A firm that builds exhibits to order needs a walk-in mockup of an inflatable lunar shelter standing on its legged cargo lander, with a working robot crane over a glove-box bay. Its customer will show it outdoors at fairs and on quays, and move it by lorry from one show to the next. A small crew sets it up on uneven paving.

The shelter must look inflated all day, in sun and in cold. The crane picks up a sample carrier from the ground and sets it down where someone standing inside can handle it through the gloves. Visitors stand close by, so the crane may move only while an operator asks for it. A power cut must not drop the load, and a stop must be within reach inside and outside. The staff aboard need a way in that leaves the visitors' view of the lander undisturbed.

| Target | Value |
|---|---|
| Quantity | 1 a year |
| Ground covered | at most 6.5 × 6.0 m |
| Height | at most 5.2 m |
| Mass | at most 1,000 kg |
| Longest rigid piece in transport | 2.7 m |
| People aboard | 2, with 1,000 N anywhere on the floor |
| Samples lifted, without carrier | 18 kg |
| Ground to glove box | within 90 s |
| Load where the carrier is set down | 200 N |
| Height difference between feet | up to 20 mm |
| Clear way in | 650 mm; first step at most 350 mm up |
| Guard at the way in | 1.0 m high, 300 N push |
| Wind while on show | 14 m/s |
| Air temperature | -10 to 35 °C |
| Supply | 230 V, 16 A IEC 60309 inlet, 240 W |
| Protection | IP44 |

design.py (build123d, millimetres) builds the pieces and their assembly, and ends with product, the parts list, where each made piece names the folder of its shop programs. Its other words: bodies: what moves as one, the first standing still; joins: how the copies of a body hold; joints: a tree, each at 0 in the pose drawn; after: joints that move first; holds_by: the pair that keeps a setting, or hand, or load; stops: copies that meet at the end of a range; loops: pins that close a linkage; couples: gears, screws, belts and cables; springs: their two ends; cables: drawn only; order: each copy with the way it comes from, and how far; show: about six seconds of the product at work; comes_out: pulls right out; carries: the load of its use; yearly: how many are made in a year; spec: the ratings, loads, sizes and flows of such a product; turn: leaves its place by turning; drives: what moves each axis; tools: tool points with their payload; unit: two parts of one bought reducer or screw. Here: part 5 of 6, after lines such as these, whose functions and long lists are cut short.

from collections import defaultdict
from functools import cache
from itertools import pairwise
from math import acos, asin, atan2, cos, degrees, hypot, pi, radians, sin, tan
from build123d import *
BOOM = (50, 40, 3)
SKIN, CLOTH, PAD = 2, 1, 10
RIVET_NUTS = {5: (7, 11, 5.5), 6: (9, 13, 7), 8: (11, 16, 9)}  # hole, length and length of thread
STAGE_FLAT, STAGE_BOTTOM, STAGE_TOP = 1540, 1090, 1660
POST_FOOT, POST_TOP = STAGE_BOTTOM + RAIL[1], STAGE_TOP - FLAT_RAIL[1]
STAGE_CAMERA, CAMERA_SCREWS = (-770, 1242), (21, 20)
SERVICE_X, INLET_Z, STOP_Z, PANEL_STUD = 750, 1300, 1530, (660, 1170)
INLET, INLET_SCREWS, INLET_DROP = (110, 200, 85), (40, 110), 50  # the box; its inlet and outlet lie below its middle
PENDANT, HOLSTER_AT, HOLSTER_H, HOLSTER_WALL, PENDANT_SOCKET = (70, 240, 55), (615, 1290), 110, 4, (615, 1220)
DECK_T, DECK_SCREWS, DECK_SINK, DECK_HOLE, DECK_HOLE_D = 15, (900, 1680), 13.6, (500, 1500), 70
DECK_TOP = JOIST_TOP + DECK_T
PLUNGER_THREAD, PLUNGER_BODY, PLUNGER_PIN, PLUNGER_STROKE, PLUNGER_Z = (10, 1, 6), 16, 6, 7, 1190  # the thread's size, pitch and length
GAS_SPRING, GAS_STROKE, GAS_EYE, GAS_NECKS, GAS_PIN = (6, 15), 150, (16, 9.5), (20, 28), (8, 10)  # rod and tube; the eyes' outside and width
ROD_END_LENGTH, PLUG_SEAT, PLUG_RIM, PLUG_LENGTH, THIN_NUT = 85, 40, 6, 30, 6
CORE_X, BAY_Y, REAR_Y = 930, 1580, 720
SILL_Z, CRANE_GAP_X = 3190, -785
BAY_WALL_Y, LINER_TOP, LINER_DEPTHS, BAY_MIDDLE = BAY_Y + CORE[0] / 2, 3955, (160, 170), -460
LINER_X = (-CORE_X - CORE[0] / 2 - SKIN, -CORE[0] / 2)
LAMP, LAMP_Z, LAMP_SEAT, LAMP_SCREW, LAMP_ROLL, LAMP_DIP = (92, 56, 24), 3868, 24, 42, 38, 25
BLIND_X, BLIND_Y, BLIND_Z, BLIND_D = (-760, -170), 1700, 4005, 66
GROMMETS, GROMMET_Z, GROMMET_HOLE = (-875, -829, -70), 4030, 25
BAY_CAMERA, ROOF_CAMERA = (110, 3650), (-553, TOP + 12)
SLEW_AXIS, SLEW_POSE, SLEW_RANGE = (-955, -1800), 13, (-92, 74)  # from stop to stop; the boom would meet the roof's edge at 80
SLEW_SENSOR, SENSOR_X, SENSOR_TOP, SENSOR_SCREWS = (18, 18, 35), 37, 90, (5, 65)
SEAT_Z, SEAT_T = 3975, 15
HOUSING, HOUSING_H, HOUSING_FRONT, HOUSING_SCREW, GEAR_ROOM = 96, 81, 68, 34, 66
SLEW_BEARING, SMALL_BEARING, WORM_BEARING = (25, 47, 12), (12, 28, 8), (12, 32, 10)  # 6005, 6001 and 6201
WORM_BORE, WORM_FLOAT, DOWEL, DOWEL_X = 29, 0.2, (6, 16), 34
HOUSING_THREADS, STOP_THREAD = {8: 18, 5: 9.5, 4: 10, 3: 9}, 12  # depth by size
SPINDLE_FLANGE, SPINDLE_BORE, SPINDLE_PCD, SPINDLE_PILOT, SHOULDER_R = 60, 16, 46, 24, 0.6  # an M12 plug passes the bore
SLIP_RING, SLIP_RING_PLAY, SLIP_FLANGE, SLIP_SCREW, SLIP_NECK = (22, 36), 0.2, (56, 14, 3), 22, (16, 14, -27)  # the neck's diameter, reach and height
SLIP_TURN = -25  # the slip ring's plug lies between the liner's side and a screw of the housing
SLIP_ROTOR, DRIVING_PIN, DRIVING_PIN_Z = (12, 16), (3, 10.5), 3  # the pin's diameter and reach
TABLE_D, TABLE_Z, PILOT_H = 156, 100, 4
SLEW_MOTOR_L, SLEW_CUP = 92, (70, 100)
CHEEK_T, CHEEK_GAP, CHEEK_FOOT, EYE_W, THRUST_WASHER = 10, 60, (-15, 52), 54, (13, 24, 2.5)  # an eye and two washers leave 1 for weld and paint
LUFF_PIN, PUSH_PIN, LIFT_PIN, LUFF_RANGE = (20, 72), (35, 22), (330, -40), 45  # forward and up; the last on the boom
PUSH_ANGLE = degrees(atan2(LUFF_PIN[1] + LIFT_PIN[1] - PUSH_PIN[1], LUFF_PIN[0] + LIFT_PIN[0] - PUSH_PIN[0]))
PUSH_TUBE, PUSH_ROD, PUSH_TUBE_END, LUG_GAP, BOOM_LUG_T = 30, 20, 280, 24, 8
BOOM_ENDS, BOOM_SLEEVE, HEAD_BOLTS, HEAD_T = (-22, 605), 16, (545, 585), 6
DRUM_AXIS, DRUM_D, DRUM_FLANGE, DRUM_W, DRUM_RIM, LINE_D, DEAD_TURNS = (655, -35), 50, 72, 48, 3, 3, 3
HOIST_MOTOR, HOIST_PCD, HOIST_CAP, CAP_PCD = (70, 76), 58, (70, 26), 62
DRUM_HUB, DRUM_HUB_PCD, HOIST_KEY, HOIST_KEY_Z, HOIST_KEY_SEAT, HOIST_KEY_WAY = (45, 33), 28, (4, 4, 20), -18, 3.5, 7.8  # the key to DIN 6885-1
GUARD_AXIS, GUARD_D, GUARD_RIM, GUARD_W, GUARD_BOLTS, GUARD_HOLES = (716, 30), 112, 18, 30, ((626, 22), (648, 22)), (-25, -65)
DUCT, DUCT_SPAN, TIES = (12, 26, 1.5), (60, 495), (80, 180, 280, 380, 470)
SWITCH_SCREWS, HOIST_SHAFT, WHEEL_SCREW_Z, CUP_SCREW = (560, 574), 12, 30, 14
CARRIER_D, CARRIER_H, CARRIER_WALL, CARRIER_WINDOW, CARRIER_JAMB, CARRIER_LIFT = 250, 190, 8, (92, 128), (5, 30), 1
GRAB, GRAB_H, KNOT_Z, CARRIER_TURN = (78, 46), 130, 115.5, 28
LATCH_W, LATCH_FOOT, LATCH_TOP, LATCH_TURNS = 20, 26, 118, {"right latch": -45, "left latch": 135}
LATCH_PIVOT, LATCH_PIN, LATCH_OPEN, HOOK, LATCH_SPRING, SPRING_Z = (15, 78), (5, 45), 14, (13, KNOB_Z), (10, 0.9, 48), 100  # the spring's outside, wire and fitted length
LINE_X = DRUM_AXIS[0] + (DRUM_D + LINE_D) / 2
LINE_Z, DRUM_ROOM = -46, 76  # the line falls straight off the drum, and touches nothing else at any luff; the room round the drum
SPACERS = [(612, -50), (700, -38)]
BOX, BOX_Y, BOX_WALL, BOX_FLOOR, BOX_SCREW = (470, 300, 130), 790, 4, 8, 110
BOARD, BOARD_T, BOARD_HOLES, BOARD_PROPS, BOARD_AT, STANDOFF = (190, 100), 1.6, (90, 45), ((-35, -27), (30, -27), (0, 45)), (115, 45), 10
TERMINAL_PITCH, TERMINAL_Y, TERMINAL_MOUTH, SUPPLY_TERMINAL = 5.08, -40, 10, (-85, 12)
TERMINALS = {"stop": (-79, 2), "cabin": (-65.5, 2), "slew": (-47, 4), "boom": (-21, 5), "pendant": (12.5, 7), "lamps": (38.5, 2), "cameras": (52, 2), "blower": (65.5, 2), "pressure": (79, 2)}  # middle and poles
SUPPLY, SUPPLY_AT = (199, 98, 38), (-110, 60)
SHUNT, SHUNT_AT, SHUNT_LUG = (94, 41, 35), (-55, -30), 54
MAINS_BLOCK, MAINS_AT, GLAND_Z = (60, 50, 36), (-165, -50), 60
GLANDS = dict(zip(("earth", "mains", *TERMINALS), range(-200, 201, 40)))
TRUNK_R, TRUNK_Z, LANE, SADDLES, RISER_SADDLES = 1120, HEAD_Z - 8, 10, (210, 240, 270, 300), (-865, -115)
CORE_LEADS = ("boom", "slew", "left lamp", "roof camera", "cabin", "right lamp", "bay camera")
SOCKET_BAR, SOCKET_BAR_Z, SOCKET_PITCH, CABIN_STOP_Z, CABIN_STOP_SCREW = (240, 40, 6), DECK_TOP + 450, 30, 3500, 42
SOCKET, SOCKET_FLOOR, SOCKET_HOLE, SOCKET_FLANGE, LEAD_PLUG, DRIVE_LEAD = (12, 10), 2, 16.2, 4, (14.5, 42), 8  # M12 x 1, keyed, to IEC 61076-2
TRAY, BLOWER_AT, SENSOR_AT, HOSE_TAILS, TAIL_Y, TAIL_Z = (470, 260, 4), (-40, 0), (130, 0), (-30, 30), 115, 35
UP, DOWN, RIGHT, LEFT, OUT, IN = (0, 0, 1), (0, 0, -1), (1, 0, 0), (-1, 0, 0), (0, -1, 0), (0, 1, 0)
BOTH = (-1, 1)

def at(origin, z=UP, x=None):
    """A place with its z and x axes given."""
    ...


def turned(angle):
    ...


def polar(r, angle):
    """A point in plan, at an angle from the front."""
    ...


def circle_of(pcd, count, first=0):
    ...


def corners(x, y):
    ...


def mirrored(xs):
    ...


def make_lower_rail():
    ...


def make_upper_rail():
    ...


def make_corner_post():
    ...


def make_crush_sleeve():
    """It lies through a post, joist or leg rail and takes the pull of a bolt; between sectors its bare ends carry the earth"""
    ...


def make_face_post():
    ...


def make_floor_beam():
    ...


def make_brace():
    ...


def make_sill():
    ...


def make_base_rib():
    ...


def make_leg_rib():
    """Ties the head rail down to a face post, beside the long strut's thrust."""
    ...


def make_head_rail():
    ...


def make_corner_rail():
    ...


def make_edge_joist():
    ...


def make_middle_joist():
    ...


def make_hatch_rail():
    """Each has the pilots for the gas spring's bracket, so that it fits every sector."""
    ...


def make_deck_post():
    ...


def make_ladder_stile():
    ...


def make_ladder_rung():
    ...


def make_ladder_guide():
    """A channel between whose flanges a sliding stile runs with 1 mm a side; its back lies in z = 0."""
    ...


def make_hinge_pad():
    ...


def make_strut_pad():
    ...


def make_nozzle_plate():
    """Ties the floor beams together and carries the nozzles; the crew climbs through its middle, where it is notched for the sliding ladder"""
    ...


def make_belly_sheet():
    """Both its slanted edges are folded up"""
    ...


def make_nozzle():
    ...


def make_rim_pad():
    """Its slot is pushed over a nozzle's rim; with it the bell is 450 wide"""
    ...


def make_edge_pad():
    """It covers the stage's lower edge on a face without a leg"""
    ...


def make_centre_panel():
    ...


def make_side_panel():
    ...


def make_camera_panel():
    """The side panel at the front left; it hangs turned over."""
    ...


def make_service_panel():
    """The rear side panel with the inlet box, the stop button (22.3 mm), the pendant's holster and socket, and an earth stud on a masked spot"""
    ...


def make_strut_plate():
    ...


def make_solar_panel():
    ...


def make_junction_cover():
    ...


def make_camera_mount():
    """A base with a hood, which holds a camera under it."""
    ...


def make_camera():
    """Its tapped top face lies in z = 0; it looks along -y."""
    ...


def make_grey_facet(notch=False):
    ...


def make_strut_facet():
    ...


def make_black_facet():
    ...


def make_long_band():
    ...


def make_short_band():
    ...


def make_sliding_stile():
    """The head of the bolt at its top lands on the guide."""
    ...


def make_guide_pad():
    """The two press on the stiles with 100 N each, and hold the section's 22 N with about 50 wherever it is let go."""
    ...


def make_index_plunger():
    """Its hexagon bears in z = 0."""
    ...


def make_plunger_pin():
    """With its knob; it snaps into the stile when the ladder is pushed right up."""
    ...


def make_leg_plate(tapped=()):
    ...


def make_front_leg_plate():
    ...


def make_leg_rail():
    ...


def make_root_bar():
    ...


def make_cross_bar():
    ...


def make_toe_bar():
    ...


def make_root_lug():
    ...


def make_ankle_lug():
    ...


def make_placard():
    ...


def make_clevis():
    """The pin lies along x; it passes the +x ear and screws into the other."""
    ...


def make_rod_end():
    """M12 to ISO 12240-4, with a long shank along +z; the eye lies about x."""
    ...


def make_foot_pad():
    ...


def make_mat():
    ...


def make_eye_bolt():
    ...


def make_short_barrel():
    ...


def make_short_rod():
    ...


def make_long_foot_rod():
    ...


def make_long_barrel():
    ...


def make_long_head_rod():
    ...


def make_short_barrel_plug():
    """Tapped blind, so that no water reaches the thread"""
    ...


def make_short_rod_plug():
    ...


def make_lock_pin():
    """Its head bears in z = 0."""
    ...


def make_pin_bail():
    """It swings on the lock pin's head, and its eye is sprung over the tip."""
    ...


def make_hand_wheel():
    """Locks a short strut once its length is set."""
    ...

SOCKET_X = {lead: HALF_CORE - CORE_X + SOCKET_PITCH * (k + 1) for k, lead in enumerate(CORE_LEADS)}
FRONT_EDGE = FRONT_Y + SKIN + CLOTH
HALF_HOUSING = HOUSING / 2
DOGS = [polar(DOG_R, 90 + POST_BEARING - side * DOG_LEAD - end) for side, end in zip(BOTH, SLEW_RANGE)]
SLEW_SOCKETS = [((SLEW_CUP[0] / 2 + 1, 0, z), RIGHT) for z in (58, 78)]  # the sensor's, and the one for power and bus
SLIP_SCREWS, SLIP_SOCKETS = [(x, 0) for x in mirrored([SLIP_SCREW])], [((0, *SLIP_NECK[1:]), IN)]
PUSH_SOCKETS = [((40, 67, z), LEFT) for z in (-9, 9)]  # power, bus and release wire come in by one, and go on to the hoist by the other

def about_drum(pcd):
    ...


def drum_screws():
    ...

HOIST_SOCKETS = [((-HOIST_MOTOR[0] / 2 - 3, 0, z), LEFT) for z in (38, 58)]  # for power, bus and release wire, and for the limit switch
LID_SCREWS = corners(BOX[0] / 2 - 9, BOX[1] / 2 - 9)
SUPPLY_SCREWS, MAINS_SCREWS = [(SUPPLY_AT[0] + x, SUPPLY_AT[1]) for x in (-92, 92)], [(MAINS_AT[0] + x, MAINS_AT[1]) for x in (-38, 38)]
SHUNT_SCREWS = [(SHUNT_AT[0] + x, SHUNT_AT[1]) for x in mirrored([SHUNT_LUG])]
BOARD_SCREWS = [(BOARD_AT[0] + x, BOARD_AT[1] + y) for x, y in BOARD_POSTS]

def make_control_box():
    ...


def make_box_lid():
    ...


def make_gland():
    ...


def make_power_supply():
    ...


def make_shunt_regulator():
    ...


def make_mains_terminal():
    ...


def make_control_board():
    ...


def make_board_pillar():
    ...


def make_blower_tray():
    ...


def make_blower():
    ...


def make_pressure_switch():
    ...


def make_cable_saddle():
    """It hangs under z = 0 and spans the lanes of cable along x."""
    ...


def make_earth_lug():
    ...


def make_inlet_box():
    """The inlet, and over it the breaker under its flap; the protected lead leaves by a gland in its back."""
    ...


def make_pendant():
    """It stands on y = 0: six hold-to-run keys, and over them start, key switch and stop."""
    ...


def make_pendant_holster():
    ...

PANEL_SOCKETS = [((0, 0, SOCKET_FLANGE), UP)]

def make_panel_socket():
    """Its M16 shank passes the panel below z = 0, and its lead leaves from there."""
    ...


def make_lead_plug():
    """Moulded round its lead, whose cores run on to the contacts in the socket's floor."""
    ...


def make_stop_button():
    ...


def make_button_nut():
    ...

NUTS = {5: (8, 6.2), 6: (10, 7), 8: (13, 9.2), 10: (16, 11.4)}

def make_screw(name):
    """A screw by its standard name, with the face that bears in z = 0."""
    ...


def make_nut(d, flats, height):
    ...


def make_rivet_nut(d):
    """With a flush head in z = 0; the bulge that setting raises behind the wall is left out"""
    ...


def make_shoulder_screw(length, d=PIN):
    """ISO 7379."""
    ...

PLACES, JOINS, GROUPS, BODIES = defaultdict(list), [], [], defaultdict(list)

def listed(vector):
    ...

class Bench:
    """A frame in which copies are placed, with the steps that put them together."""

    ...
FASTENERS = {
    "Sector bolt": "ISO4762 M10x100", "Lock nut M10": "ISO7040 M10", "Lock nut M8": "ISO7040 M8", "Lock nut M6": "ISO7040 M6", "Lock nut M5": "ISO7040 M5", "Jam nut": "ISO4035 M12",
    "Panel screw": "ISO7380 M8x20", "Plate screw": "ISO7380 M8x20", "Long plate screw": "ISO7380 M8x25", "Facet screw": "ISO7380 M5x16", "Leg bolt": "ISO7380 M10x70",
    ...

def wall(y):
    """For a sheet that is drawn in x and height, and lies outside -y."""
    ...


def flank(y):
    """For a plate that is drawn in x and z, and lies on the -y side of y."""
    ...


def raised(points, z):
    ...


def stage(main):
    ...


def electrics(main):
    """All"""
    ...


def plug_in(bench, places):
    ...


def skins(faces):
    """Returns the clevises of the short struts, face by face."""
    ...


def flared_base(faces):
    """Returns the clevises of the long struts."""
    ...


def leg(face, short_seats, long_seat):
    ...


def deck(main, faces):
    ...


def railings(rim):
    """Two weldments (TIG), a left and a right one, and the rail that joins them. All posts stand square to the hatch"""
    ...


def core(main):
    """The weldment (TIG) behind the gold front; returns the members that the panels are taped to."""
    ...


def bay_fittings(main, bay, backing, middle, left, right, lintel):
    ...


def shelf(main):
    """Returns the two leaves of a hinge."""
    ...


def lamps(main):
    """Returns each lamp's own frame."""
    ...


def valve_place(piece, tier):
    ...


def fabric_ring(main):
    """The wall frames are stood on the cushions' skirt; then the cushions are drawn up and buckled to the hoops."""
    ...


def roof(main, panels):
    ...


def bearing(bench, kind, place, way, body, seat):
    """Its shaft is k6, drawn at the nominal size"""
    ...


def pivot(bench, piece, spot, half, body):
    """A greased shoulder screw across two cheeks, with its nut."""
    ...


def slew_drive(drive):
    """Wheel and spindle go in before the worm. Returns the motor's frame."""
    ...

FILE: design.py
def winch(head):
    """Returns the motor's frame."""
    inside, outside = BOOM[0] / 2, BOOM[0] / 2 + HEAD_T
    axis = at((DRUM_AXIS[0], 0, DRUM_AXIS[1]), IN, RIGHT)
    head.put("Motor plate", flank(outside))
    motor = head.within(axis * Pos(0, 0, outside))
    _, shaft = motor.unit("Hoist motor", "Hoist motor shaft", Location(), UP, "drum")
    head.screws("Motor screw", [(x, inside + 0.1, z) for x, z in about_drum(HOIST_PCD)], OUT)
    motor.put("Hoist key", way=IN, travel=20, body="drum", press=[shaft])
    reel = head.aside(axis, "drum")
    drum = reel.put("Drum")
    reel.put("Drum hub", Pos(0, 0, DRUM_W / 2 - DRUM_HUB[1]) * turned(90))
    reel.screws("Hub screw", raised(drum_screws(), 0.1 - DRUM_W / 2), DOWN)
    head.fit(reel, "drum", OUT, 100)
    head.put("Head guard", flank(0))
    head.step([head.copy("Head spacer", at((x, 0, z), IN)) for x, z in SPACERS], OUT, 150)
    cheek = head.put("Bearing plate", flank(-inside), OUT)
    for way in (IN, OUT):
        head.screws("Washer M5", [(x, way[1] * outside, z) for x, z in SPACERS], way)
        head.screws("Cap screw M5x14", [(x, way[1] * (outside + 1), z) for x, z in SPACERS], way)
    JOINS.append([bearing(head, "Small bearing", axis * Pos(0, 0, HEAD_T / 2 - outside - SMALL_BEARING[2]), OUT, "drum", cheek), drum, "press"])
    head.put("Bearing cap", at((DRUM_AXIS[0], -outside, DRUM_AXIS[1]), OUT, RIGHT), OUT)
    head.screws("Cap screw M4x12", [(x, -outside - 8, z) for x, z in about_drum(CAP_PCD)], OUT)
    head.screws("Button screw M5x16", [(DRUM_AXIS[0], -outside - HOIST_CAP[1], DRUM_AXIS[1])], OUT)
    head.screws("Cap screw M5x70", [(x, -outside, z) for x, z in GUARD_BOLTS], OUT)
    head.screws("Lock nut M5", [(x, outside, z) for x, z in GUARD_BOLTS], IN)
    return motor


def fork_pivot(table, spot):
    """A thrust washer goes in on each side of the eye, and then the pin."""
    table.step([table.copy("Thrust washer", at((spot[0], side * CHEEK_GAP / 2, spot[1]), (0, -side, 0))) for side in BOTH], LEFT, 60)
    pivot(table, "Cheek pin", spot, CHEEK_GAP / 2 + CHEEK_T, "table")


def crane(main):
    """Returns the frames of the slew drive, the table, the boom, the actuator and the two motors."""
    drive = main.aside(Pos(*SLEW_AXIS, SEAT_Z))
    slew_motor = slew_drive(drive)
    table = drive.within(Pos(0, 0, TABLE_Z + PAD) * turned(SLEW_POSE - 90), "table")
    fork = table.aside()
    disc = fork.put("Slew table", Pos(0, 0, -PAD))
    for y in (-CHEEK_GAP / 2, CHEEK_GAP / 2 + CHEEK_T):
        fork.put("Cheek", flank(y), weld=[disc])
    fork.screws("Slew dog", raised(DOGS, -PAD), DOWN)
    table.fit(fork, "fork", UP, 100)
    table.screws("Cap screw M6x20", raised(circle_of(SPINDLE_PCD, 4, 45), 0), UP)
    push = table.within(Pos(PUSH_PIN[0], 0, PUSH_PIN[1]) * Rot(0, -PUSH_ANGLE, 0), "actuator")
    push.unit("Luff actuator", "Luff actuator rod", Location(), RIGHT, "actuator rod")
    fork_pivot(table, PUSH_PIN)

    boom, outside = table.aside(Pos(LUFF_PIN[0], 0, LUFF_PIN[1]), "boom"), BOOM[0] / 2 + HEAD_T
    tube = boom.put("Boom tube")
    for y in (-LUG_GAP / 2, LUG_GAP / 2 + BOOM_LUG_T):
        boom.put("Boom lug", flank(y), DOWN, weld=[tube])
    boom.put("Boom sleeve", at((0, 0, 0), IN), IN, press=[tube])
    duct = boom.put("Boom duct", Pos(0, -BOOM[0] / 2 - DUCT[0] / 2), OUT)
    for x in TIES:
        boom.put("Cable tie", Pos(x, 0, 0), "tied", tie=[tube, duct])
    head = boom.aside()
    hoist_motor = winch(head)
    boom.fit(head, "winch", RIGHT, 150)
    boom.screws("Cap screw M6x70", [(x, -outside, 0) for x in HEAD_BOLTS], OUT)
    boom.screws("Lock nut M6", [(x, outside, 0) for x in HEAD_BOLTS], IN)
    boom.put("Limit switch", Pos(sum(SWITCH_SCREWS) / 2, 0, -BOOM[1] / 2), DOWN)
    boom.screws("Cap screw M3x30", [(x, 0, -BOOM[1] / 2 - 26) for x in SWITCH_SCREWS], DOWN)
    table.fit(boom, "boom", UP, 150)
    fork_pivot(table, LUFF_PIN)
    pivot(table.around(boom), "Lug pin", LIFT_PIN, LUG_GAP / 2 + BOOM_LUG_T, "boom")
    main.fit(drive, "crane", [(0, 0, DOWEL[1] / 2 + 2), (0, -400, 0)])
    main.around(drive).screws("Cap screw M8x30", raised(corners(HOUSING_SCREW, HOUSING_SCREW), -SEAT_T), DOWN)
    slip_ring = main.around(drive).within(turned(SLIP_TURN))
    slip_ring.step([slip_ring.copy("Slip ring", Location()), drive.copy("Slip ring rotor", turned(SLEW_POSE), "table")], DOWN, 60)
    slip_ring.screws("Cap screw M5x14", raised(SLIP_SCREWS, -SEAT_T - SLIP_FLANGE[2]), DOWN)
    main.around(table).put("Spindle grommet", Pos(0, 0, PILOT_H - PAD), travel=25, press=["Spindle-1"])
    for unit, places in ((slip_ring, SLIP_SOCKETS), (slew_motor, SLEW_SOCKETS), (push, PUSH_SOCKETS), (hoist_motor, HOIST_SOCKETS)):
        plug_in(main.around(unit), places)
    return drive, table, boom, push, slew_motor, hoist_motor


def load(main, table):
    """Returns the grab's frame, and those of its latches."""
    x, y, _ = table.point(LUFF_PIN[0] + LINE_X, 0, 0)
    bench = main.aside(Pos(x, y, CARRIER_LIFT + CARRIER_H) * turned(CARRIER_TURN), "grab")
    latches = {body: bench.within(turned(angle), body) for body, angle in LATCH_TURNS.items()}
    first = latches["right latch"]
    bench.put("Sample carrier", Pos(0, 0, -CARRIER_H), body="carrier")
    grab = first.put("Grab", body="grab")
    for latch in latches.values():
        latch.put("Grab latch", way=RIGHT, travel=60)
        latch.put("Latch pin", at((LATCH_PIVOT[0], -LATCH_PIN[1] / 2, LATCH_PIVOT[1]), IN), OUT, 70, "grab", press=[grab])
        if latch is first:
            latch.put("Latch spring", at((-LATCH_SPRING[2] / 2, 0, SPRING_Z), RIGHT), LEFT, 70, "grab")
    main.fit(bench, "load", OUT)
    return bench, latches


MAIN = Bench()
FACE_BENCHES = stage(MAIN)
CONTROL, AIR_SUPPLY, EARTH = electrics(MAIN)
SHORT_SEATS = skins(FACE_BENCHES)
for FACE, SEATS, LONG_SEAT in zip(FACE_BENCHES[::2], SHORT_SEATS[::2], flared_base(FACE_BENCHES)):
    leg(FACE, SEATS, LONG_SEAT)
HATCH_RIM, HATCH_HINGE, HATCH_SPRING = deck(MAIN, FACE_BENCHES)
bay_fittings(MAIN, *core(MAIN))
railings(HATCH_RIM)
SHELF_HINGE = shelf(MAIN)
roof(MAIN, fabric_ring(MAIN))
DRIVE, TABLE, JIB, PUSH, SLEW_UNIT, HOIST_UNIT = crane(MAIN)
LAMPS = lamps(MAIN)
LOAD, LATCHES = load(MAIN, TABLE)


# ================= Materials and finishes =================
TUBE, SHEET, PLATE, NYLON, FABRIC = "aluminium 6063-T6", "aluminium 5052-H32", "aluminium 6061-T6", "PA12", "fabric"
FRAME = PLATE  # welded frames keep 110 MPa of yield beside their seams
WHITE, GREY, BLACK, RED, GOLD, BRIGHT, DARK = "#dfe1e6 paint", "#b4b4b8 paint", "#16171a paint", "#b5523f paint", "gold anodised", "aluminium", "dark grey anodised"
GOLD_PAINT, CLOTH_GREY, ROOF_GREY = "gold paint", "#9496a4 fabric", "#9c9ab0 fabric"
MADE = (
    (FRAME, WHITE, "Lower rail, Upper rail, Corner post, Face post, Floor beam, Brace, Sill, Base rib, Leg rib, Head rail, Corner rail, Edge joist, Middle joist, Hatch rail, Deck post, Ladder stile, Ladder rung"),
    (FRAME, WHITE, "Ladder guide, Sliding stile, Guard post, Guard rail, Wing rail, Wing end, Bridge rail"),
    (PLATE, WHITE, "Hinge pad, Strut pad, Guard foot"),
    (SHEET, WHITE, "Centre panel, Side panel, Camera panel, Service panel, Placard, Belly sheet"),
    (SHEET, GREY, "Grey facet, Strut facet, Left closer, Right closer"),
    (SHEET, BLACK, "Black facet, Nozzle, Nozzle plate, Bay ceiling, Bay end, Leg plate, Front leg plate"),
    (PLATE, BLACK, "Strut plate, Root bar, Root lug, Ankle lug, Cross bar, Clevis, Crane seat, Socket bar, Slew table, Cheek"),
    (FRAME, BLACK, "Leg rail, Core post, Crane post, Seat post, Middle post, Front rail, Top rail, Bay sill, Bay head, Cross rail, Cross foot, Depth rail, Core stub"),
    (TUBE, BLACK, "Shelf heel"),
    (PLATE, RED, "Toe bar, Foot pad, Hand wheel"),
    (PLATE, "#c4c6ca paint", "Bright clevis"),
    (TUBE, GOLD, "Short barrel, Short rod, Long foot rod, Long barrel, Long head rod, Edge strip"),
    (PLATE, GOLD, "Short barrel plug, Short rod plug, Long foot plug, Long head plug, Window frame"),
    (SHEET, GOLD, "Lower gold panel, Upper gold panel, Bay liner, Bay header, Bay floor"),
    (PLATE, BRIGHT, "Long band, Short band, Roof hub, Roof crown, Boom lug, Motor plate, Bearing plate, Drum, Drum hub, Head spacer, Bearing cap, Crush sleeve"),
    (TUBE, BRIGHT, "Wall hoop, Lower wall post, Upper wall post, Rafter, Front rafter, Roof tie, Front roof tie, Truss foot, Truss cleat, King post, Boom tube, Spring bracket"),
    (SHEET, BRIGHT, "Blower tray"),
    (PLATE, DARK, "Slew housing, Slew lid"),
    ("alloy steel 42CrMo4", "zinc steel", "Spindle"),
    ("stainless steel 304", "stainless steel", "Latch spring"),
    ("phosphor bronze", "bronze", "Boom sleeve"),
    ("plywood", "plywood", "Left deck panel, Right deck panel, Hatch, Airlock wall, Airlock bulkhead"),
    ("plywood", GOLD_PAINT, "Shelf"),
    ("rubber EPDM", "black rubber", "Mat"),
    ("felt", "grey felt", "Guide pad"),
    ("acrylic", "#1c1f24 plastic", "Window pane"),
    ("acetal (POM)", "black plastic", "Port ring"),
    ("PVC", "white plastic", "Boom duct"),
    (NYLON, GOLD_PAINT, "Junction cover, Slew motor cup"),
    (NYLON, "white plastic", "Camera mount, Grab"),
    (NYLON, "#a9adb5 paint", "Vent cap"),
    (NYLON, "#1d2128 plastic", "Lamp bracket, Blind bracket, Head guard, Sample carrier, Grab latch"),
    (FABRIC, CLOTH_GREY, "Cover panel, Inner skin, Valve skin, Cushion end, Skirt"),
    (FABRIC, ROOF_GREY, "Roof gore, Left front gore, Right front gore, Valance, Front valance, Side flap, Back flap"),
    ("FR4", "green plastic", "Control board"),
)


def thread(d, pitch, start, end, male=False):
    return {"male": male, "d": d, "pitch": pitch, "from": list(start), "to": list(end)}


def tapped(points, d, pitch, z0, z1):
    return [thread(d, pitch, (x, y, z0), (x, y, z1)) for x, y in points]


def shells(places):
    return [thread(SOCKET[0], 1, point, Vector(point) + Vector(way) * SOCKET[1], True) for point, way in places]


def bought(name, finish, material, grams, *threads):
    return {"bought": name, "finish": finish, "material": material, "grams": grams, **({"threads": list(threads)} if threads else {})}


SLEW_MOTOR = "geared brushless motor 24 V 20 W, 110 rpm and 1.3 N m at the shaft (gearing 27:1), with driver, RS-485 and multi-turn absolute encoder, IP65"
HOIST_MOTOR_NAME = "servo actuator 24 V 60 W with strain wave gear 80:1, 38 rpm and 10 N m at the shaft, with spring brake (20 N m at the shaft) and safe torque off on a 24 V release wire, driver with torque limit, RS-485 and multi-turn absolute encoder, IP65"
ACTUATOR = "linear actuator 24 V 45 W 4500 N, stroke 50, self-locking lead screw, with driver, RS-485 and absolute encoder, IP65"
WORM_SET, HINGE = "worm reducer set, module 1.5, 40:1", "stainless friction hinge 90 x 72, 4 N m, for 2 kN across its pin"
SLIP_RING_NAME = "flanged capsule slip ring 22 mm, 24 V 8 A (12 gold rings of 2 A, four to each power pole), with keyed M12 socket, driving pin and rotor lead, IP65"
PLUNGER = "sprung index plunger M10 x 1 with knob, pin 6, stroke 7"
GAS_SPRING_NAME = "gas spring 6/15, 200 N, stroke 150, 376 between its eyes, with end damping"
CUP_HOLES = [(x, 0) for x in mirrored([CUP_SCREW])]
BOUGHT = {
    **{piece: bought(f"rod end M12{hand} ISO 12240-4, long shank", "zinc steel", "steel", 115, thread(12, 1.75, (0, 0, 25), (0, 0, ROD_END_LENGTH), True))
       for piece, hand in (("Rod end", ""), ("Left-hand rod end", " left-hand"))},
    "Left-hand jam nut": bought("thin nut M12 left-hand, ISO 4035", "stainless steel", "stainless steel", 8, thread(12, 1.75, (0, 0, 0), (0, 0, THIN_NUT))),
    **{piece: bought(f"shoulder screw ISO 7379 12 x {length}", "stainless steel", "stainless steel", grams, thread(10, 1.5, (0, 0, -length), (0, 0, -length - 16), True))
       for piece, length, grams in (("Clevis pin", 30, 52), ("Lug pin", 40, 61), ("Cheek pin", 80, 96))},
    **{f"Rivet nut M{d}": bought(f"flush-head knurled rivet nut M{d}", "stainless steel", "stainless steel", grams, thread(d, pitch, (0, 0, threaded - length), (0, 0, -length)))
       for (d, (_, length, threaded)), pitch, grams in zip(RIVET_NUTS.items(), (0.8, 1, 1.25), (1.4, 3.3, 5))},
    "Spring pin": bought("shoulder screw ISO 7379 8 x 10", "stainless steel", "stainless steel", 11, thread(6, 1, (0, 0, -GAS_PIN[1]), (0, 0, -GAS_PIN[1] - 11), True)),
    "Gas spring": bought(GAS_SPRING_NAME, "black paint", "steel", 100), "Gas spring rod": bought(GAS_SPRING_NAME, "blackened steel", "steel", 50),
    "Lock pin": bought("wire lock pin 12 x 50", "stainless steel", "stainless steel", 58),
    "Pin bail": {**bought("square spring wire clip for a lock pin 12 x 50", "stainless steel", "stainless steel", 3.7), "flexible": True},
    "Index plunger": bought(PLUNGER, "stainless steel", "stainless steel", 13, thread(*PLUNGER_THREAD[:2], (0, 0, 0), (0, 0, -PLUNGER_THREAD[2]), True)),
    "Plunger pin": bought(PLUNGER, "black plastic", "stainless steel", 14),
    "Post cap": bought("ribbed end plug for tube 40 x 40 x 5", "black plastic", "HDPE", 10),
    "Rim pad": {**bought("slotted foam rubber edge profile 24 x 26 for 2 mm sheet", "black rubber", "rubber EPDM", 120), "flexible": True},
    "Edge pad": bought("bond-on foam rubber corner profile 21 x 27", "black rubber", "rubber EPDM", 110),
    "Hub pad": bought("bond-on foam rubber disc 260 x 15", "black rubber", "rubber EPDM", 100),
    "Hoist key": bought("parallel key DIN 6885-1 A 4 x 4 x 20", "steel", "steel", 2.4),
    "Stop post": bought("stop pin M8 with a rubber sleeve 16 x 17", "black rubber", "steel", 20, thread(8, 1.25, (0, 0, 0), (0, 0, 2 - STOP_THREAD), True)),
    "Slew sensor": bought("inductive sensor 24 V 0.1 A, range 5, with lead, IP67", "#2c2e33 plastic", "PA6", 30),
    "Latch pin": bought("slotted spring pin ISO 8752 5 x 45", "stainless steel", "stainless steel", 4),
    "Spindle key": bought("parallel key DIN 6885-3 A 8 x 5 x 25", "steel", "steel", 7),
    "Eye bolt": bought("eye bolt M6 DIN 580", "stainless steel", "stainless steel", 30, thread(6, 1, (0, 0, 0), (0, 0, -13), True)),
    "Solar panel": bought("dummy solar panel for display, 16 half-cut cells of 125, without leads", "#121a33 plastic", "PET", 900),
    "Camera": bought("camera 24 V 2 W, IP66", "black plastic", "ABS", 80, thread(4, 0.7, (0, 0, 0), (0, 0, -8))),
    "Roof camera": bought("dome camera 24 V 2 W, IP66", "#44474e plastic", "ABS", 40),
    "Sleeve": bought("glove-box sleeve 550 long with mitten and band clamp, port 125", "#eef0f6 fabric", "fabric", 220),
    "Lamp": bought("LED flood lamp 24 V 10 W, IP65", "#f4fff8 plastic", "aluminium", 170, thread(5, 0.8, (0, 0, 0), (10, 0, 0))),
    "Roller blind": bought("roller blind 590 with bead chain, foil cloth", GOLD, "aluminium", 700),
    "Fixed hinge leaf": bought(HINGE, "black paint", "stainless steel", 105), "Moving hinge leaf": bought(HINGE, "black paint", "stainless steel", 90),
    "Fill valve": bought("bond-on fill valve with hose tail 16", "grey plastic", "PVC", 35),
    "Relief valve": bought("bond-on relief valve 4 mbar", "grey plastic", "PVC", 35),
    "Grommet": bought("grommet for a 25 mm hole", "black rubber", "rubber EPDM", 4),
    "Earth lug": bought("crimp ring terminal M6", "tin", "copper", 2),
    "Webbing loop": bought("webbing strap 25 x 250 with buckle, for 1 kN", "black fabric", "fabric", 12),
    "Cable saddle": bought("bond-on saddle for seven cables", "grey plastic", "PA6", 12),
    "Cable tie": bought("cable tie 7 x 250", "black plastic", "PA6", 2),
    "Slew motor": bought(SLEW_MOTOR, "aluminium", "steel", 560, *tapped(CUP_HOLES, 3, 0.5, SLEW_MOTOR_L, SLEW_MOTOR_L - 8), *shells(SLEW_SOCKETS)), "Slew motor shaft": bought(SLEW_MOTOR, "steel", "steel", 20),
    "Hoist motor": bought(HOIST_MOTOR_NAME, "aluminium", "steel", 880, *tapped(circle_of(HOIST_PCD, 4, 45), 4, 0.7, 0, 10), *shells(HOIST_SOCKETS)), "Hoist motor shaft": bought(HOIST_MOTOR_NAME, "steel", "steel", 45),
    "Luff actuator": bought(ACTUATOR, "#9a9ca2 paint", "aluminium", 850, *shells(PUSH_SOCKETS)), "Luff actuator rod": bought(ACTUATOR, "stainless steel", "stainless steel", 230),
    "Worm": bought(WORM_SET, "steel", "steel", 130), "Worm wheel": bought(WORM_SET, "bronze", "bronze", 520, thread(6, 1, (0, 21, WHEEL_SCREW_Z), (0, 12.5, WHEEL_SCREW_Z))),
    "Slip ring": bought(SLIP_RING_NAME, "black plastic", "PBT-GF30", 35, *shells(SLIP_SOCKETS)), "Slip ring rotor": bought(SLIP_RING_NAME, "stainless steel", "stainless steel", 15),
    "Spindle grommet": bought("slit sealing grommet with strain relief, for a 16 mm hole and an 8 mm lead", "black rubber", "rubber EPDM", 5),
    "Slew seal": bought("shaft seal 30 x 42 x 5", "black rubber", "rubber NBR", 7),
    **{f"{kind} {side} ring": {"bought": f"BEARING {size}"} for kind, size in (("Slew bearing", 6005), ("Small bearing", 6001), ("Worm bearing", 6201)) for side in ("inner", "outer")},
    "Limit switch": bought("hoist limit switch with loop lever, 24 V 2 A, IP67", "#2c2e33 plastic", "PA6", 45),
    "Control box": bought("enclosure base IP65 470 x 300 x 130", "light grey plastic", "PC V0", 2300, *tapped(LID_SCREWS, 4, 0.7, BOX[2], BOX[2] - 14), *tapped(SUPPLY_SCREWS + MAINS_SCREWS + SHUNT_SCREWS, 4, 0.7, BOX_FLOOR, 1),
                          *tapped(BOARD_SCREWS, 3, 0.5, BOX_FLOOR, 1), *(thread(20, 1.5, (x, -BOX[1] / 2, GLAND_Z), (x, BOX_WALL - BOX[1] / 2, GLAND_Z)) for x in GLANDS.values())),
    "Box lid": bought("enclosure lid with gasket 470 x 300", "light grey plastic", "PC V0", 680),
    "Cable gland": bought("cable gland M20", "grey plastic", "PA6", 12, thread(20, 1.5, (0, 0, 0), (0, 0, -8), True)),
    "Multi-hole gland": bought("multi-hole sealing fitting M20 for three leads of 4 to 5 mm", "grey plastic", "PA6", 13, thread(20, 1.5, (0, 0, 0), (0, 0, -8), True)),
    "Power supply": bought("power supply 230 V to 24 V 10 A 240 W, class II", "aluminium", "aluminium", 750),
    "Shunt regulator": bought("shunt regulator (brake chopper) for a 24 V rail, clamps at 26 V, rated for 25 W", "aluminium", "aluminium", 200),
    "Mains terminal": bought("covered terminal block 230 V 16 A for live, neutral and earth", "white plastic", "PA6 V0", 60),
    "Board pillar": bought("hexagon pillar M3 x 10, male and female", "brass", "brass", 2, thread(3, 0.5, (0, 0, 0), (0, 0, -6), True), thread(3, 0.5, (0, 0, STANDOFF), (0, 0, STANDOFF - 7))),
    "Blower": bought("blower 24 V 40 W, 8 mbar, with check valve and hose tails, IP44", "black plastic", "PA6", 900),
    "Pressure switch": bought("pressure switch 2 to 3 mbar, 24 V 1 A, IP44", "grey plastic", "PA6", 90),
    "Inlet box": bought("inlet box IP44: IEC 60309 inlet 230 V 16 A, isolating breaker 6 A with 30 mA residual-current trip under a lockable flap, earth terminal, gland", "blue plastic", "PA6 V0", 900),
    "Pendant": bought("pendant control 24 V 1 W, IP65, with emergency stop, key switch, start button and six hold-to-run keys on RS-485, lead 10 m", "yellow plastic", "PP", 1100),
    "Pendant holster": bought("wall holster for a pendant control", "black plastic", "PP", 170),
    "Cabin stop button": bought("emergency stop button in its box, latching, 24 V 6 A, IP65", "red plastic", "PC", 150),
    "Panel socket": bought("keyed panel socket M12 with lead, 24 V 8 A, IP67", "nickel", "brass", 20, thread(16, 1.5, (0, 0, 0), (0, 0, -12), True), *shells(PANEL_SOCKETS)),
    "Socket nut": bought("lock nut M16 x 1.5 for a panel socket", "nickel", "brass", 3, thread(16, 1.5, (0, 0, 0), (0, 0, 3))),
    "Lead plug": bought("keyed plug M12, moulded on its lead, 24 V 8 A, IP67", "black plastic", "TPU", 12, thread(SOCKET[0], 1, (0, 0, 0), (0, 0, SOCKET[1] + 1))),
    "Stop button": bought("emergency stop button 22 mm, latching, 24 V 6 A, IP65", "red plastic", "PA6", 55, thread(22, 1, (0, 0, 0), (0, 0, -20), True)),
    "Button nut": bought("ring nut M22 x 1", "black plastic", "PA6", 3, thread(22, 1, (0, 0, 0), (0, 0, 7))),
    **{piece: {"bought": name, "finish": "black zinc flake" if piece in ("Panel screw", "Facet screw") else "stainless steel"} for piece, name in FASTENERS.items()},
}

# ================= Cables and hoses =================
def cable(d, finish, *stations):
    """Runs straight from station to station, and rounds each corner at 3.5 diameters. A station is a bench and points in its frame."""
    spots = [(bench.body, Vector(bench.point(*point))) for bench, *points in stations for point in points]
    ways = [(b - a).normalized() for (_, a), (_, b) in pairwise(spots)]
    through = [[spots[0][0], listed(spots[0][1]), listed(ways[0])]]
    for (body, corner), (before, after) in zip(spots[1:], pairwise(ways)):
        setback = 3.5 * d * tan(radians(before.get_angle(after) / 2))
        ends = [(corner - before * setback, before), (corner + after * setback, after)] if setback > 1 else [(corner, after)]
        through += [[body, listed(point), listed(way)] for point, way in ends]
    return {"d": d, "finish": finish, "through": through + [[spots[-1][0], listed(spots[-1][1]), listed(ways[-1])]]}


BOARD_TOP, BOX_FRONT = BOX_FLOOR + STANDOFF + BOARD_T, -BOX[1] / 2
SHEATH, BEHIND_BAY = "black rubber", 48 - BAY_WALL_Y

def from_board(name, beside=0, out=70):
    """From a terminal through its gland, to a point outside the box; beside parts cables that share both."""
    x, y, gland = BOARD_AT[0] + TERMINALS[name][0] + beside, BOARD_AT[1] + TERMINAL_Y - TERMINAL_MOUTH, GLANDS[name] + beside
    return CONTROL, (x, y + 4, BOARD_TOP + 5), (x, y - 35, BOARD_TOP + 5), (gland, BOX_FRONT + 35, GLAND_Z), (gland, BOX_FRONT - out, GLAND_Z)


def from_plug(bench, place, run=35):
    """The start of a lead, from a socket's contacts out through its plug."""
    point, way = map(Vector, place)
    return bench, point + way * SOCKET_FLOOR, point + way * (LEAD_PLUG[1] + run)


def to_plug(bench, place, run=35):
    return bench, *from_plug(bench, place, run)[:0:-1]


def trunk(d, terminal, lead, beside=0):
    """From a terminal up to the joists, round the left side under them, through the deck and to its plug on the socket bar."""
    lane = CORE_LEADS.index(lead)
    start = from_board(terminal, beside, 50 + 8 * lane)
    x, y = (step - centre for step, centre in zip(polar(20, 360 * lane / len(CORE_LEADS)), DECK_HOLE))
    return cable(d, SHEATH, start, (MAIN, (*CONTROL.point(*start[-1])[:2], TRUNK_Z), *((*polar(TRUNK_R + LANE * lane, angle), TRUNK_Z) for angle in (*SADDLES, 325)), (x, y, TRUNK_Z), (x, y, DECK_TOP + 120)),
                 to_plug(MAIN, ((SOCKET_X[lead], -BAY_Y, SOCKET_BAR_Z - SOCKET_FLANGE), DOWN), 60))


def riser(lead, saddle, lane, *points):
    """From its socket up behind the bay, through a lane of a saddle, and on through the points."""
    x = RISER_SADDLES[saddle] + LANE * lane
    return MAIN, (SOCKET_X[lead], -BAY_Y, SOCKET_BAR_Z + 12), (SOCKET_X[lead], -BAY_Y, SOCKET_BAR_Z + 70), (x, BEHIND_BAY, SILL_Z - 120), (x, BEHIND_BAY, SILL_Z + 120), *points


def by_grommet(x, y):
    return (x, BEHIND_BAY, GROMMET_Z - 200), (x, BEHIND_BAY, GROMMET_Z), (x, y, GROMMET_Z)


def to_lamp(lead, saddle, lane, x, lamp):
    return cable(5, SHEATH, riser(lead, saddle, lane, *by_grommet(x, -1640), (x, -1690, LINER_TOP - 30)), (lamp, (LAMP[0] - 20, 45, 0), (LAMP[0] - 20, LAMP[2] / 2, 0)))


def hose(tier):
    """From the blower through the deck to the fill valve of a cushion."""
    x, hole = BLOWER_AT[0] + HOSE_TAILS[tier], (DECK_HOLE[0] + 24 * tier - 12, -DECK_HOLE[1])
    return cable(20, "grey plastic", (AIR_SUPPLY, (x, -TAIL_Y, TRAY[2] + TAIL_Z), (x, -TAIL_Y - 220, TRAY[2] + TAIL_Z)), (FACE_BENCHES[5], (x, -1130, 1800), (*hole, 1950), (*hole, DECK_TOP + 150)),
                 (MAIN.within(valve_place("Fill valve", tier)), (0, 0, 150 + 40 * tier), (0, 0, 36)))


# Mains, 230 V 1.2 A: inlet box, with the isolating breaker and its residual-current trip - 3 x 1.5 mm2 - mains terminal - brown and blue - power supply.
#   Earth runs from the mains terminal to a stud on the frame, and from the inlet box to one on its panel.
# 24 V 10 A: power supply - 2 x 2.5 mm2 - control board, fuse 10 A. It feeds the 5 V 0.5 A converter for the controller and its RS-485 driver.
#   The shunt regulator on the supply's second pair of terminals takes up the 12 W that the hoist gives back while it lowers, and holds the rail under 26 V.
# Drives, 24 V through the force-guided relays K1 and K2 in series and the soft start Q4, 5 A at peak, as the hoist never runs with the other two; 2 x 1 mm2, a bus pair and the release wire in one sheath.
#   Each motor has its driver and an absolute encoder built in, so no stop loses a position. Terminal "slew" - socket bar - slew motor, whose driver reads the slew sensor at both ends;
#   terminal "boom" - socket bar - slip ring - through the spindle - luff actuator - along the boom's duct - hoist motor, whose driver reads the limit switch and limits the drum to 7.5 N m.
#   The slip ring takes the whole slew: the lead to its case lies still, and its rotor's lead turns with the spindle. Four rings carry 24 V, four 0 V, two the bus, and one, between two of 0 V, the release wire.
# Three stop buttons lie in series with the relays' coils: on the rear panel (terminal "stop"), beside the glove box ("cabin") and on the pendant ("pendant").
#   The release wire, 24 V 0.25 A on pole 5 of "boom", hangs on the same coil circuit through a diode. The driver switches the brake's coil, but this wire alone feeds it and frees the safe torque off, so a stop
#   shuts the brake whatever the drives' rail, driver or controller do. K2's break contact then empties that rail through 10 ohms, and the controller, which reads the chain,
#   sends stop on the bus. Worm and lead screw lock themselves.
# Nothing starts by itself: the relays pull in only by the pendant's start button, with its key turned, and then hold themselves; a stop or a loss of mains drops them.
#   The controller frees their coils only if both break contacts and the dead drive rail show that neither has stuck.
# The crane moves only while a key of the pendant is held. Its operator stands in front, sees the load, and keeps visitors out from under it.
#   The controller slews past 35 degrees to the right only with the load above the shelf.
# Lamps, 24 V 0.8 A: terminal "lamps", switch Q2. Blower, 24 V 1.7 A: terminal "blower", switch Q3, by the pressure switch on terminal "pressure". Cameras, 24 V 0.25 A: terminal "cameras"; their video goes by radio.
# The hoist line is 4.5 m long and the pendant's lead 10 m; only their hanging parts are drawn, and the hoses' clips and the plugs in the board's terminals are left out
SERVICE = FACE_BENCHES[3].within(wall(STAGE_FLAT))
MAINS_Y, SUPPLY_END, OUTLET_Z = [MAINS_AT[1] + side * MAINS_BLOCK[1] / 2 for side in BOTH], SUPPLY_AT[0] + SUPPLY[0] / 2 - 14, INLET_Z - INLET_DROP
SUPPLY_Y, DUCT_Y, SENSOR_Y = BOARD_AT[1] + SUPPLY_TERMINAL[1], -BOOM[0] / 2 - DUCT[0] / 2 + 0.5, HALF_HOUSING + SLEW_SENSOR[1] / 2
CABLES = [
    cable(LINE_D, "#b8322a plastic", (JIB, (LINE_X, 0, DRUM_AXIS[1]), (LINE_X, 0, LINE_Z)), (LOAD, (0, 0, KNOT_Z))),
    cable(8, SHEATH, (SERVICE, (SERVICE_X + 3, OUTLET_Z, -30), (SERVICE_X + 3, OUTLET_Z, -140), (GLANDS["mains"], POST_FOOT + GLAND_Z, -140)),
          (CONTROL, (GLANDS["mains"], BOX_FRONT + 25, GLAND_Z), (GLANDS["mains"], MAINS_Y[0], 32))),
    cable(6, "#7fa31c plastic", (CONTROL, (MAINS_AT[0] - 20, MAINS_Y[0], 32), (GLANDS["earth"], BOX_FRONT + 25, GLAND_Z), (GLANDS["earth"], BOX_FRONT - 60, GLAND_Z), (-450, BOX_FRONT - 60, GLAND_Z)), (EARTH, (80, 0, 4), (22, 0, 4))),
    cable(4, "#7fa31c plastic", (SERVICE, (SERVICE_X - 6, OUTLET_Z, -30), (SERVICE_X - 6, OUTLET_Z, -62), (PANEL_STUD[0], OUTLET_Z, -62), (PANEL_STUD[0], OUTLET_Z - 20, -SKIN - 4), (PANEL_STUD[0], PANEL_STUD[1] + 22, -SKIN - 4))),
    *[cable(3, finish, (CONTROL, (MAINS_AT[0] + x, MAINS_Y[1], 30), (MAINS_AT[0] + x, SUPPLY_AT[1] - SUPPLY[1] / 2, 30))) for x, finish in ((9, "brown plastic"), (-9, "blue plastic"))],
    *[cable(3.5, finish, (CONTROL, (SUPPLY_END, SUPPLY_Y + y, BOARD_TOP + 5), (BOARD_AT[0] + SUPPLY_TERMINAL[0] - TERMINAL_MOUTH + 4, SUPPLY_Y + y, BOARD_TOP + 5)))
      for y, finish in ((TERMINAL_PITCH / 2, "red plastic"), (-TERMINAL_PITCH / 2, "black plastic"))],
    *[cable(3, finish, (CONTROL, (SHUNT_AT[0] + x, SHUNT_AT[1] + SHUNT[1] / 2, 30), (SHUNT_AT[0] + x, SUPPLY_AT[1] - SUPPLY[1] / 2, 30))) for x, finish in ((20, "red plastic"), (10, "black plastic"))],
    cable(6, SHEATH, from_board("stop", out=420), (SERVICE, (SERVICE_X - 200, OUTLET_Z, -180), (SERVICE_X, STOP_Z, -100), (SERVICE_X, STOP_Z, -40))),
    cable(7, SHEATH, from_board("pendant", out=380), (SERVICE, (*PENDANT_SOCKET, -90), (*PENDANT_SOCKET, -12))),
    cable(7, SHEATH, from_plug(SERVICE.within(Pos(*PENDANT_SOCKET)), PANEL_SOCKETS[0], 80),
          (SERVICE, *((HOLSTER_AT[0], HOLSTER_AT[1] + HOLSTER_WALL + PENDANT[1] + up, out) for up, out in ((70, 126), (70, HOLSTER_WALL + 5 + PENDANT[2] / 2), (25, HOLSTER_WALL + 5 + PENDANT[2] / 2))))),
    trunk(DRIVE_LEAD, "boom", "boom"), trunk(DRIVE_LEAD, "slew", "slew"), trunk(6, "cabin", "cabin"),
    trunk(5, "lamps", "left lamp", -2.6), trunk(5, "lamps", "right lamp", 2.6), trunk(4, "cameras", "roof camera", -4.2), trunk(4, "cameras", "bay camera"),
    cable(6, SHEATH, riser("cabin", 0, 0, (-CORE_X + 24, -1530, CABIN_STOP_Z - 90), (-CORE_X + 24, -1530, CABIN_STOP_Z - 34))),
    cable(DRIVE_LEAD, SHEATH, riser("slew", 0, 4, *by_grommet(GROMMETS[1] + 3, -1660)), to_plug(SLEW_UNIT, SLEW_SOCKETS[1])),
    cable(4, SHEATH, (DRIVE, (SENSOR_X, SENSOR_Y, SENSOR_TOP - SLEW_SENSOR[2]), (SENSOR_X, SENSOR_Y, 25), (SENSOR_X + 40, SENSOR_Y + 15, 25)), to_plug(SLEW_UNIT, SLEW_SOCKETS[0])),
    cable(DRIVE_LEAD, SHEATH, riser("boom", 0, 1, *by_grommet(GROMMETS[0], -1650), (GROMMETS[0] - 10, -1680, SEAT_Z + SLIP_NECK[2])), to_plug(DRIVE.within(turned(SLIP_TURN)), SLIP_SOCKETS[0])),
    cable(DRIVE_LEAD, SHEATH, (TABLE, (0, 0, SLIP_ROTOR[1] / 2 - TABLE_Z - PAD), (0, 0, 28), (-70, 18, 28), (-34, 67, 14)), to_plug(PUSH, PUSH_SOCKETS[0], 10)),
    cable(DRIVE_LEAD, SHEATH, from_plug(PUSH, PUSH_SOCKETS[1]), (JIB, (-15, 60, 56), (31, DUCT_Y, 56), (31, DUCT_Y, 0), (DUCT_SPAN[1] + 29, DUCT_Y, 0), (DUCT_SPAN[1] + 29, DUCT_Y, 56), (DUCT_SPAN[1] + 10, 69, 56)),
          to_plug(HOIST_UNIT, HOIST_SOCKETS[0], 70)),
    cable(4, SHEATH, (JIB, (SWITCH_SCREWS[0], 10, -38), (SWITCH_SCREWS[0], 35, -38), (SWITCH_SCREWS[0] - 20, 60, -70)), to_plug(HOIST_UNIT, HOIST_SOCKETS[1])),
    to_lamp("left lamp", 0, 3, GROMMETS[1] - 5, LAMPS[0]), to_lamp("right lamp", 1, 3, GROMMETS[2] - 4, LAMPS[1]),
    cable(4, SHEATH, riser("roof camera", 0, 6, (ROOF_CAMERA[0] - 170, BEHIND_BAY, GROMMET_Z), (ROOF_CAMERA[0] - 170, BEHIND_BAY, ROOF_CAMERA[1]), (ROOF_CAMERA[0], -1750, ROOF_CAMERA[1]), (ROOF_CAMERA[0], -FRONT_EDGE, ROOF_CAMERA[1]))),
    cable(4, SHEATH, riser("bay camera", 1, 5, *by_grommet(GROMMETS[2] + 4, -1635), (LINER_X[1] - 40, -1635, BAY_CAMERA[1] - 22), (LINER_X[1] - 40, 25 - BAY_WALL_Y - BAY_CAMERA[0], BAY_CAMERA[1] - 22))),
    cable(4, SHEATH, from_board("cameras", 4.2, 36), (MAIN, (-330, 960, 1170), (-480, 0, 1170), (-60, -560, 1170), (-60, -600, STAGE_BOTTOM - 20), (STAGE_CAMERA[0] + 130, -1562, STAGE_BOTTOM - 20),
                                                      (STAGE_CAMERA[0] + 110, -1562, 1130), (STAGE_CAMERA[0], -1576, 1185), (STAGE_CAMERA[0], -1576, STAGE_CAMERA[1] - 36.5))),
    cable(6, SHEATH, from_board("blower", out=105), (MAIN, (-500, 980, 1300), (-760, 0, 1300)), (AIR_SUPPLY, (BLOWER_AT[0] - 90, 0, 95), (BLOWER_AT[0] - 30, 0, 95))),
    cable(6, SHEATH, from_board("pressure", out=45), (MAIN, (-480, 900, 1300), (-700, 0, 1320)), (AIR_SUPPLY, (SENSOR_AT[0], 0, 180), (SENSOR_AT[0], 0, TRAY[2] + 46))),
    hose(0), hose(1),
    cable(8, "grey plastic", (AIR_SUPPLY, (BLOWER_AT[0] + 65, -75, TRAY[2] + TAIL_Z), (SENSOR_AT[0], -75, TRAY[2] + 20), (SENSOR_AT[0], -42, TRAY[2] + 20))),
    cable(3, "black plastic", (MAIN, *((BLIND_X[1] - 6, -BLIND_Y + side * (BLIND_D + 3) / 2, z) for side, z in ((-1, BLIND_Z), (-1, BLIND_Z - 330), (1, BLIND_Z - 330), (1, BLIND_Z))))),
]


def copies(piece, solid):
    return [place * solid for place in PLACES[piece]]


if __name__ == "__main__":
    assembly = Compound(children=[
        *copies("Lower rail", make_lower_rail()),  # Lower rail
        *copies("Upper rail", make_upper_rail()),  # Upper rail
        *copies("Face post", make_face_post()),  # Face post
        *copies("Floor beam", make_floor_beam()),  # Floor beam
        *copies("Base rib", make_base_rib()),  # Base rib
        *copies("Head rail", make_head_rail()),  # Head rail
        *copies("Corner rail", make_corner_rail()),  # Corner rail
        *copies("Edge joist", make_edge_joist()),  # Edge joist
        *copies("Middle joist", make_middle_joist()),  # Middle joist
        *copies("Brace", make_brace()),  # Brace
        *copies("Corner post", make_corner_post()),  # Corner post
        *copies("Sill", make_sill()),  # Sill
        *copies("Leg rib", make_leg_rib()),  # Leg rib
        *copies("Deck post", make_deck_post()),  # Deck post
        *copies("Hatch rail", make_hatch_rail()),  # Hatch rail
        *copies("Ladder stile", make_ladder_stile()),  # Ladder stile
        *copies("Ladder rung", make_ladder_rung()),  # Ladder rung
        *copies("Ladder guide", make_ladder_guide()),  # Ladder guide
        *copies("Sliding stile", make_sliding_stile()),  # Sliding stile
        *copies("Stop bolt", make_screw("ISO4762 M8x45")),  # Stop bolt
        *copies("Index plunger", make_index_plunger()),  # Index plunger
        *copies("Plunger pin", make_plunger_pin()),  # Plunger pin
        *copies("Guide pad", make_guide_pad()),  # Guide pad
        *copies("Crush sleeve", make_crush_sleeve()),  # Crush sleeve
        *copies("Hinge pad", make_hinge_pad()),  # Hinge pad
        *copies("Strut pad", make_strut_pad()),  # Strut pad
        *copies("Rivet nut M8", make_rivet_nut(8)),  # Rivet nut M8
        *copies("Rivet nut M6", make_rivet_nut(6)),  # Rivet nut M6
        *copies("Rivet nut M5", make_rivet_nut(5)),  # Rivet nut M5
        *copies("Sector bolt", make_screw("ISO4762 M10x100")),  # Sector bolt
        *copies("Lock nut M10", make_nut(10, *NUTS[10])),  # Lock nut M10
        *copies("Cable saddle", make_cable_saddle()),  # Cable saddle
        *copies("Nozzle plate", make_nozzle_plate()),  # Nozzle plate
        *copies("Plate screw", make_screw("ISO7380 M8x20")),  # Plate screw
        *copies("Belly sheet", make_belly_sheet()),  # Belly sheet
        *copies("Sheet screw", make_screw("TAPPING 4.8x13")),  # Sheet screw
        *copies("Nozzle", make_nozzle()),  # Nozzle
        *copies("Rim pad", make_rim_pad()),  # Rim pad
        *copies("Panel screw", make_screw("ISO7380 M8x20")),  # Panel screw
        *copies("Lock nut M8", make_nut(8, *NUTS[8])),  # Lock nut M8
        *copies("Control box", make_control_box()),  # Control box
        *copies("Power supply", make_power_supply()),  # Power supply
        *copies("Cap screw M4x8", make_screw("ISO4762 M4x8")),  # Cap screw M4x8
        *copies("Mains terminal", make_mains_terminal()),  # Mains terminal
        *copies("Shunt regulator", make_shunt_regulator()),  # Shunt regulator
        *copies("Board pillar", make_board_pillar()),  # Board pillar
        *copies("Control board", make_control_board()),  # Control board
        *copies("Board screw", make_screw("ISO7045 M3x6")),  # Board screw
        *copies("Cable gland", make_gland()),  # Cable gland
        *copies("Multi-hole gland", make_gland()),  # Multi-hole gland
        *copies("Cap screw M6x20", make_screw("ISO4762 M6x20")),  # Cap screw M6x20
        *copies("Box lid", make_box_lid()),  # Box lid
        *copies("Cap screw M4x12", make_screw("ISO4762 M4x12")),  # Cap screw M4x12
        *copies("Blower tray", make_blower_tray()),  # Blower tray
        *copies("Blower", make_blower()),  # Blower
        *copies("Pressure switch", make_pressure_switch()),  # Pressure switch
        *copies("Earth lug", make_earth_lug()),  # Earth lug
        *copies("Earth stud", make_screw("ISO4762 M6x16")),  # Earth stud
        *copies("Strut plate", make_strut_plate()),  # Strut plate
        *copies("Long plate screw", make_screw("ISO7380 M8x25")),  # Long plate screw
        *copies("Clevis", make_clevis()),  # Clevis
        *copies("Centre panel", make_centre_panel()),  # Centre panel
        *copies("Side panel", make_side_panel()),  # Side panel
        *copies("Camera panel", make_camera_panel()),  # Camera panel
        *copies("Solar panel", make_solar_panel()),  # Solar panel
        *copies("Junction cover", make_junction_cover()),  # Junction cover
        *copies("Edge pad", make_edge_pad()),  # Edge pad
        *copies("Camera mount", make_camera_mount()),  # Camera mount
        *copies("Camera", make_camera()),  # Camera
        *copies("Cap screw M4x10", make_screw("ISO4762 M4x10")),  # Cap screw M4x10
        *copies("Service panel", make_service_panel()),  # Service panel
        *copies("Inlet box", make_inlet_box()),  # Inlet box
        *copies("Pendant holster", make_pendant_holster()),  # Pendant holster
        *copies("Pendant", make_pendant()),  # Pendant
        *copies("Panel socket", make_panel_socket()),  # Panel socket
        *copies("Socket nut", make_nut(16, 19, 3)),  # Socket nut
        *copies("Lead plug", make_lead_plug()),  # Lead plug
        *copies("Lock nut M6", make_nut(6, *NUTS[6])),  # Lock nut M6
        *copies("Stop button", make_stop_button()),  # Stop button
        *copies("Button nut", make_button_nut()),  # Button nut
        *copies("Black facet", make_black_facet()),  # Black facet
        *copies("Flange screw", make_screw("TAPPING 4.8x50")),  # Flange screw
        *copies("Strut facet", make_strut_facet()),  # Strut facet
        *copies("Facet screw", make_screw("ISO7380 M5x16")),  # Facet screw
        *copies("Long band", make_long_band()),  # Long band
        *copies("Short band", make_short_band()),  # Short band
        *copies("Grey facet", make_grey_facet()),  # Grey facet
        *copies("Leg plate", make_leg_plate()),  # Leg plate
        *copies("Front leg plate", make_front_leg_plate()),  # Front leg plate
        *copies("Root bar", make_root_bar()),  # Root bar
        *copies("Root lug", make_root_lug()),  # Root lug
        *copies("Leg rail", make_leg_rail()),  # Leg rail
        *copies("Cross bar", make_cross_bar()),  # Cross bar
        *copies("Toe bar", make_toe_bar()),  # Toe bar
        *copies("Ankle lug", make_ankle_lug()),  # Ankle lug
        *copies("Cap screw M8x55", make_screw("ISO4762 M8x55")),  # Cap screw M8x55
        *copies("Leg bolt", make_screw("ISO7380 M10x70")),  # Leg bolt
        *copies("Placard", make_placard()),  # Placard
        *copies("Placard screw", make_screw("ISO7380 M4x6")),  # Placard screw
        *copies("Clevis pin", make_shoulder_screw(30)),  # Clevis pin
        *copies("Short barrel", make_short_barrel()),  # Short barrel
        *copies("Short rod", make_short_rod()),  # Short rod
        *copies("Short barrel plug", make_short_barrel_plug()),  # Short barrel plug
        *copies("Rod end", make_rod_end()),  # Rod end
        *copies("Jam nut", make_nut(12, 18, THIN_NUT)),  # Jam nut
        *copies("Left-hand rod end", make_rod_end()),  # Left-hand rod end
        *copies("Left-hand jam nut", make_nut(12, 18, THIN_NUT)),  # Left-hand jam nut
        *copies("Hand wheel", make_hand_wheel()),  # Hand wheel
        *copies("Short rod plug", make_short_rod_plug()),  # Short rod plug
        *copies("Lock pin", make_lock_pin()),  # Lock pin
        *copies("Pin bail", make_pin_bail()),  # Pin bail
        *copies("Mat", make_mat()),  # Mat
        *copies("Foot pad", make_foot_pad()),  # Foot pad
        *copies("Bright clevis", make_clevis()),  # Bright clevis
        *copies("Eye bolt", make_eye_bolt()),  # Eye bolt
        *copies("Long barrel", make_long_barrel()),  # Long barrel
        *copies("Long head rod", make_long_head_rod()),  # Long head rod
        *copies("Long foot rod", make_long_foot_rod()),  # Long foot rod
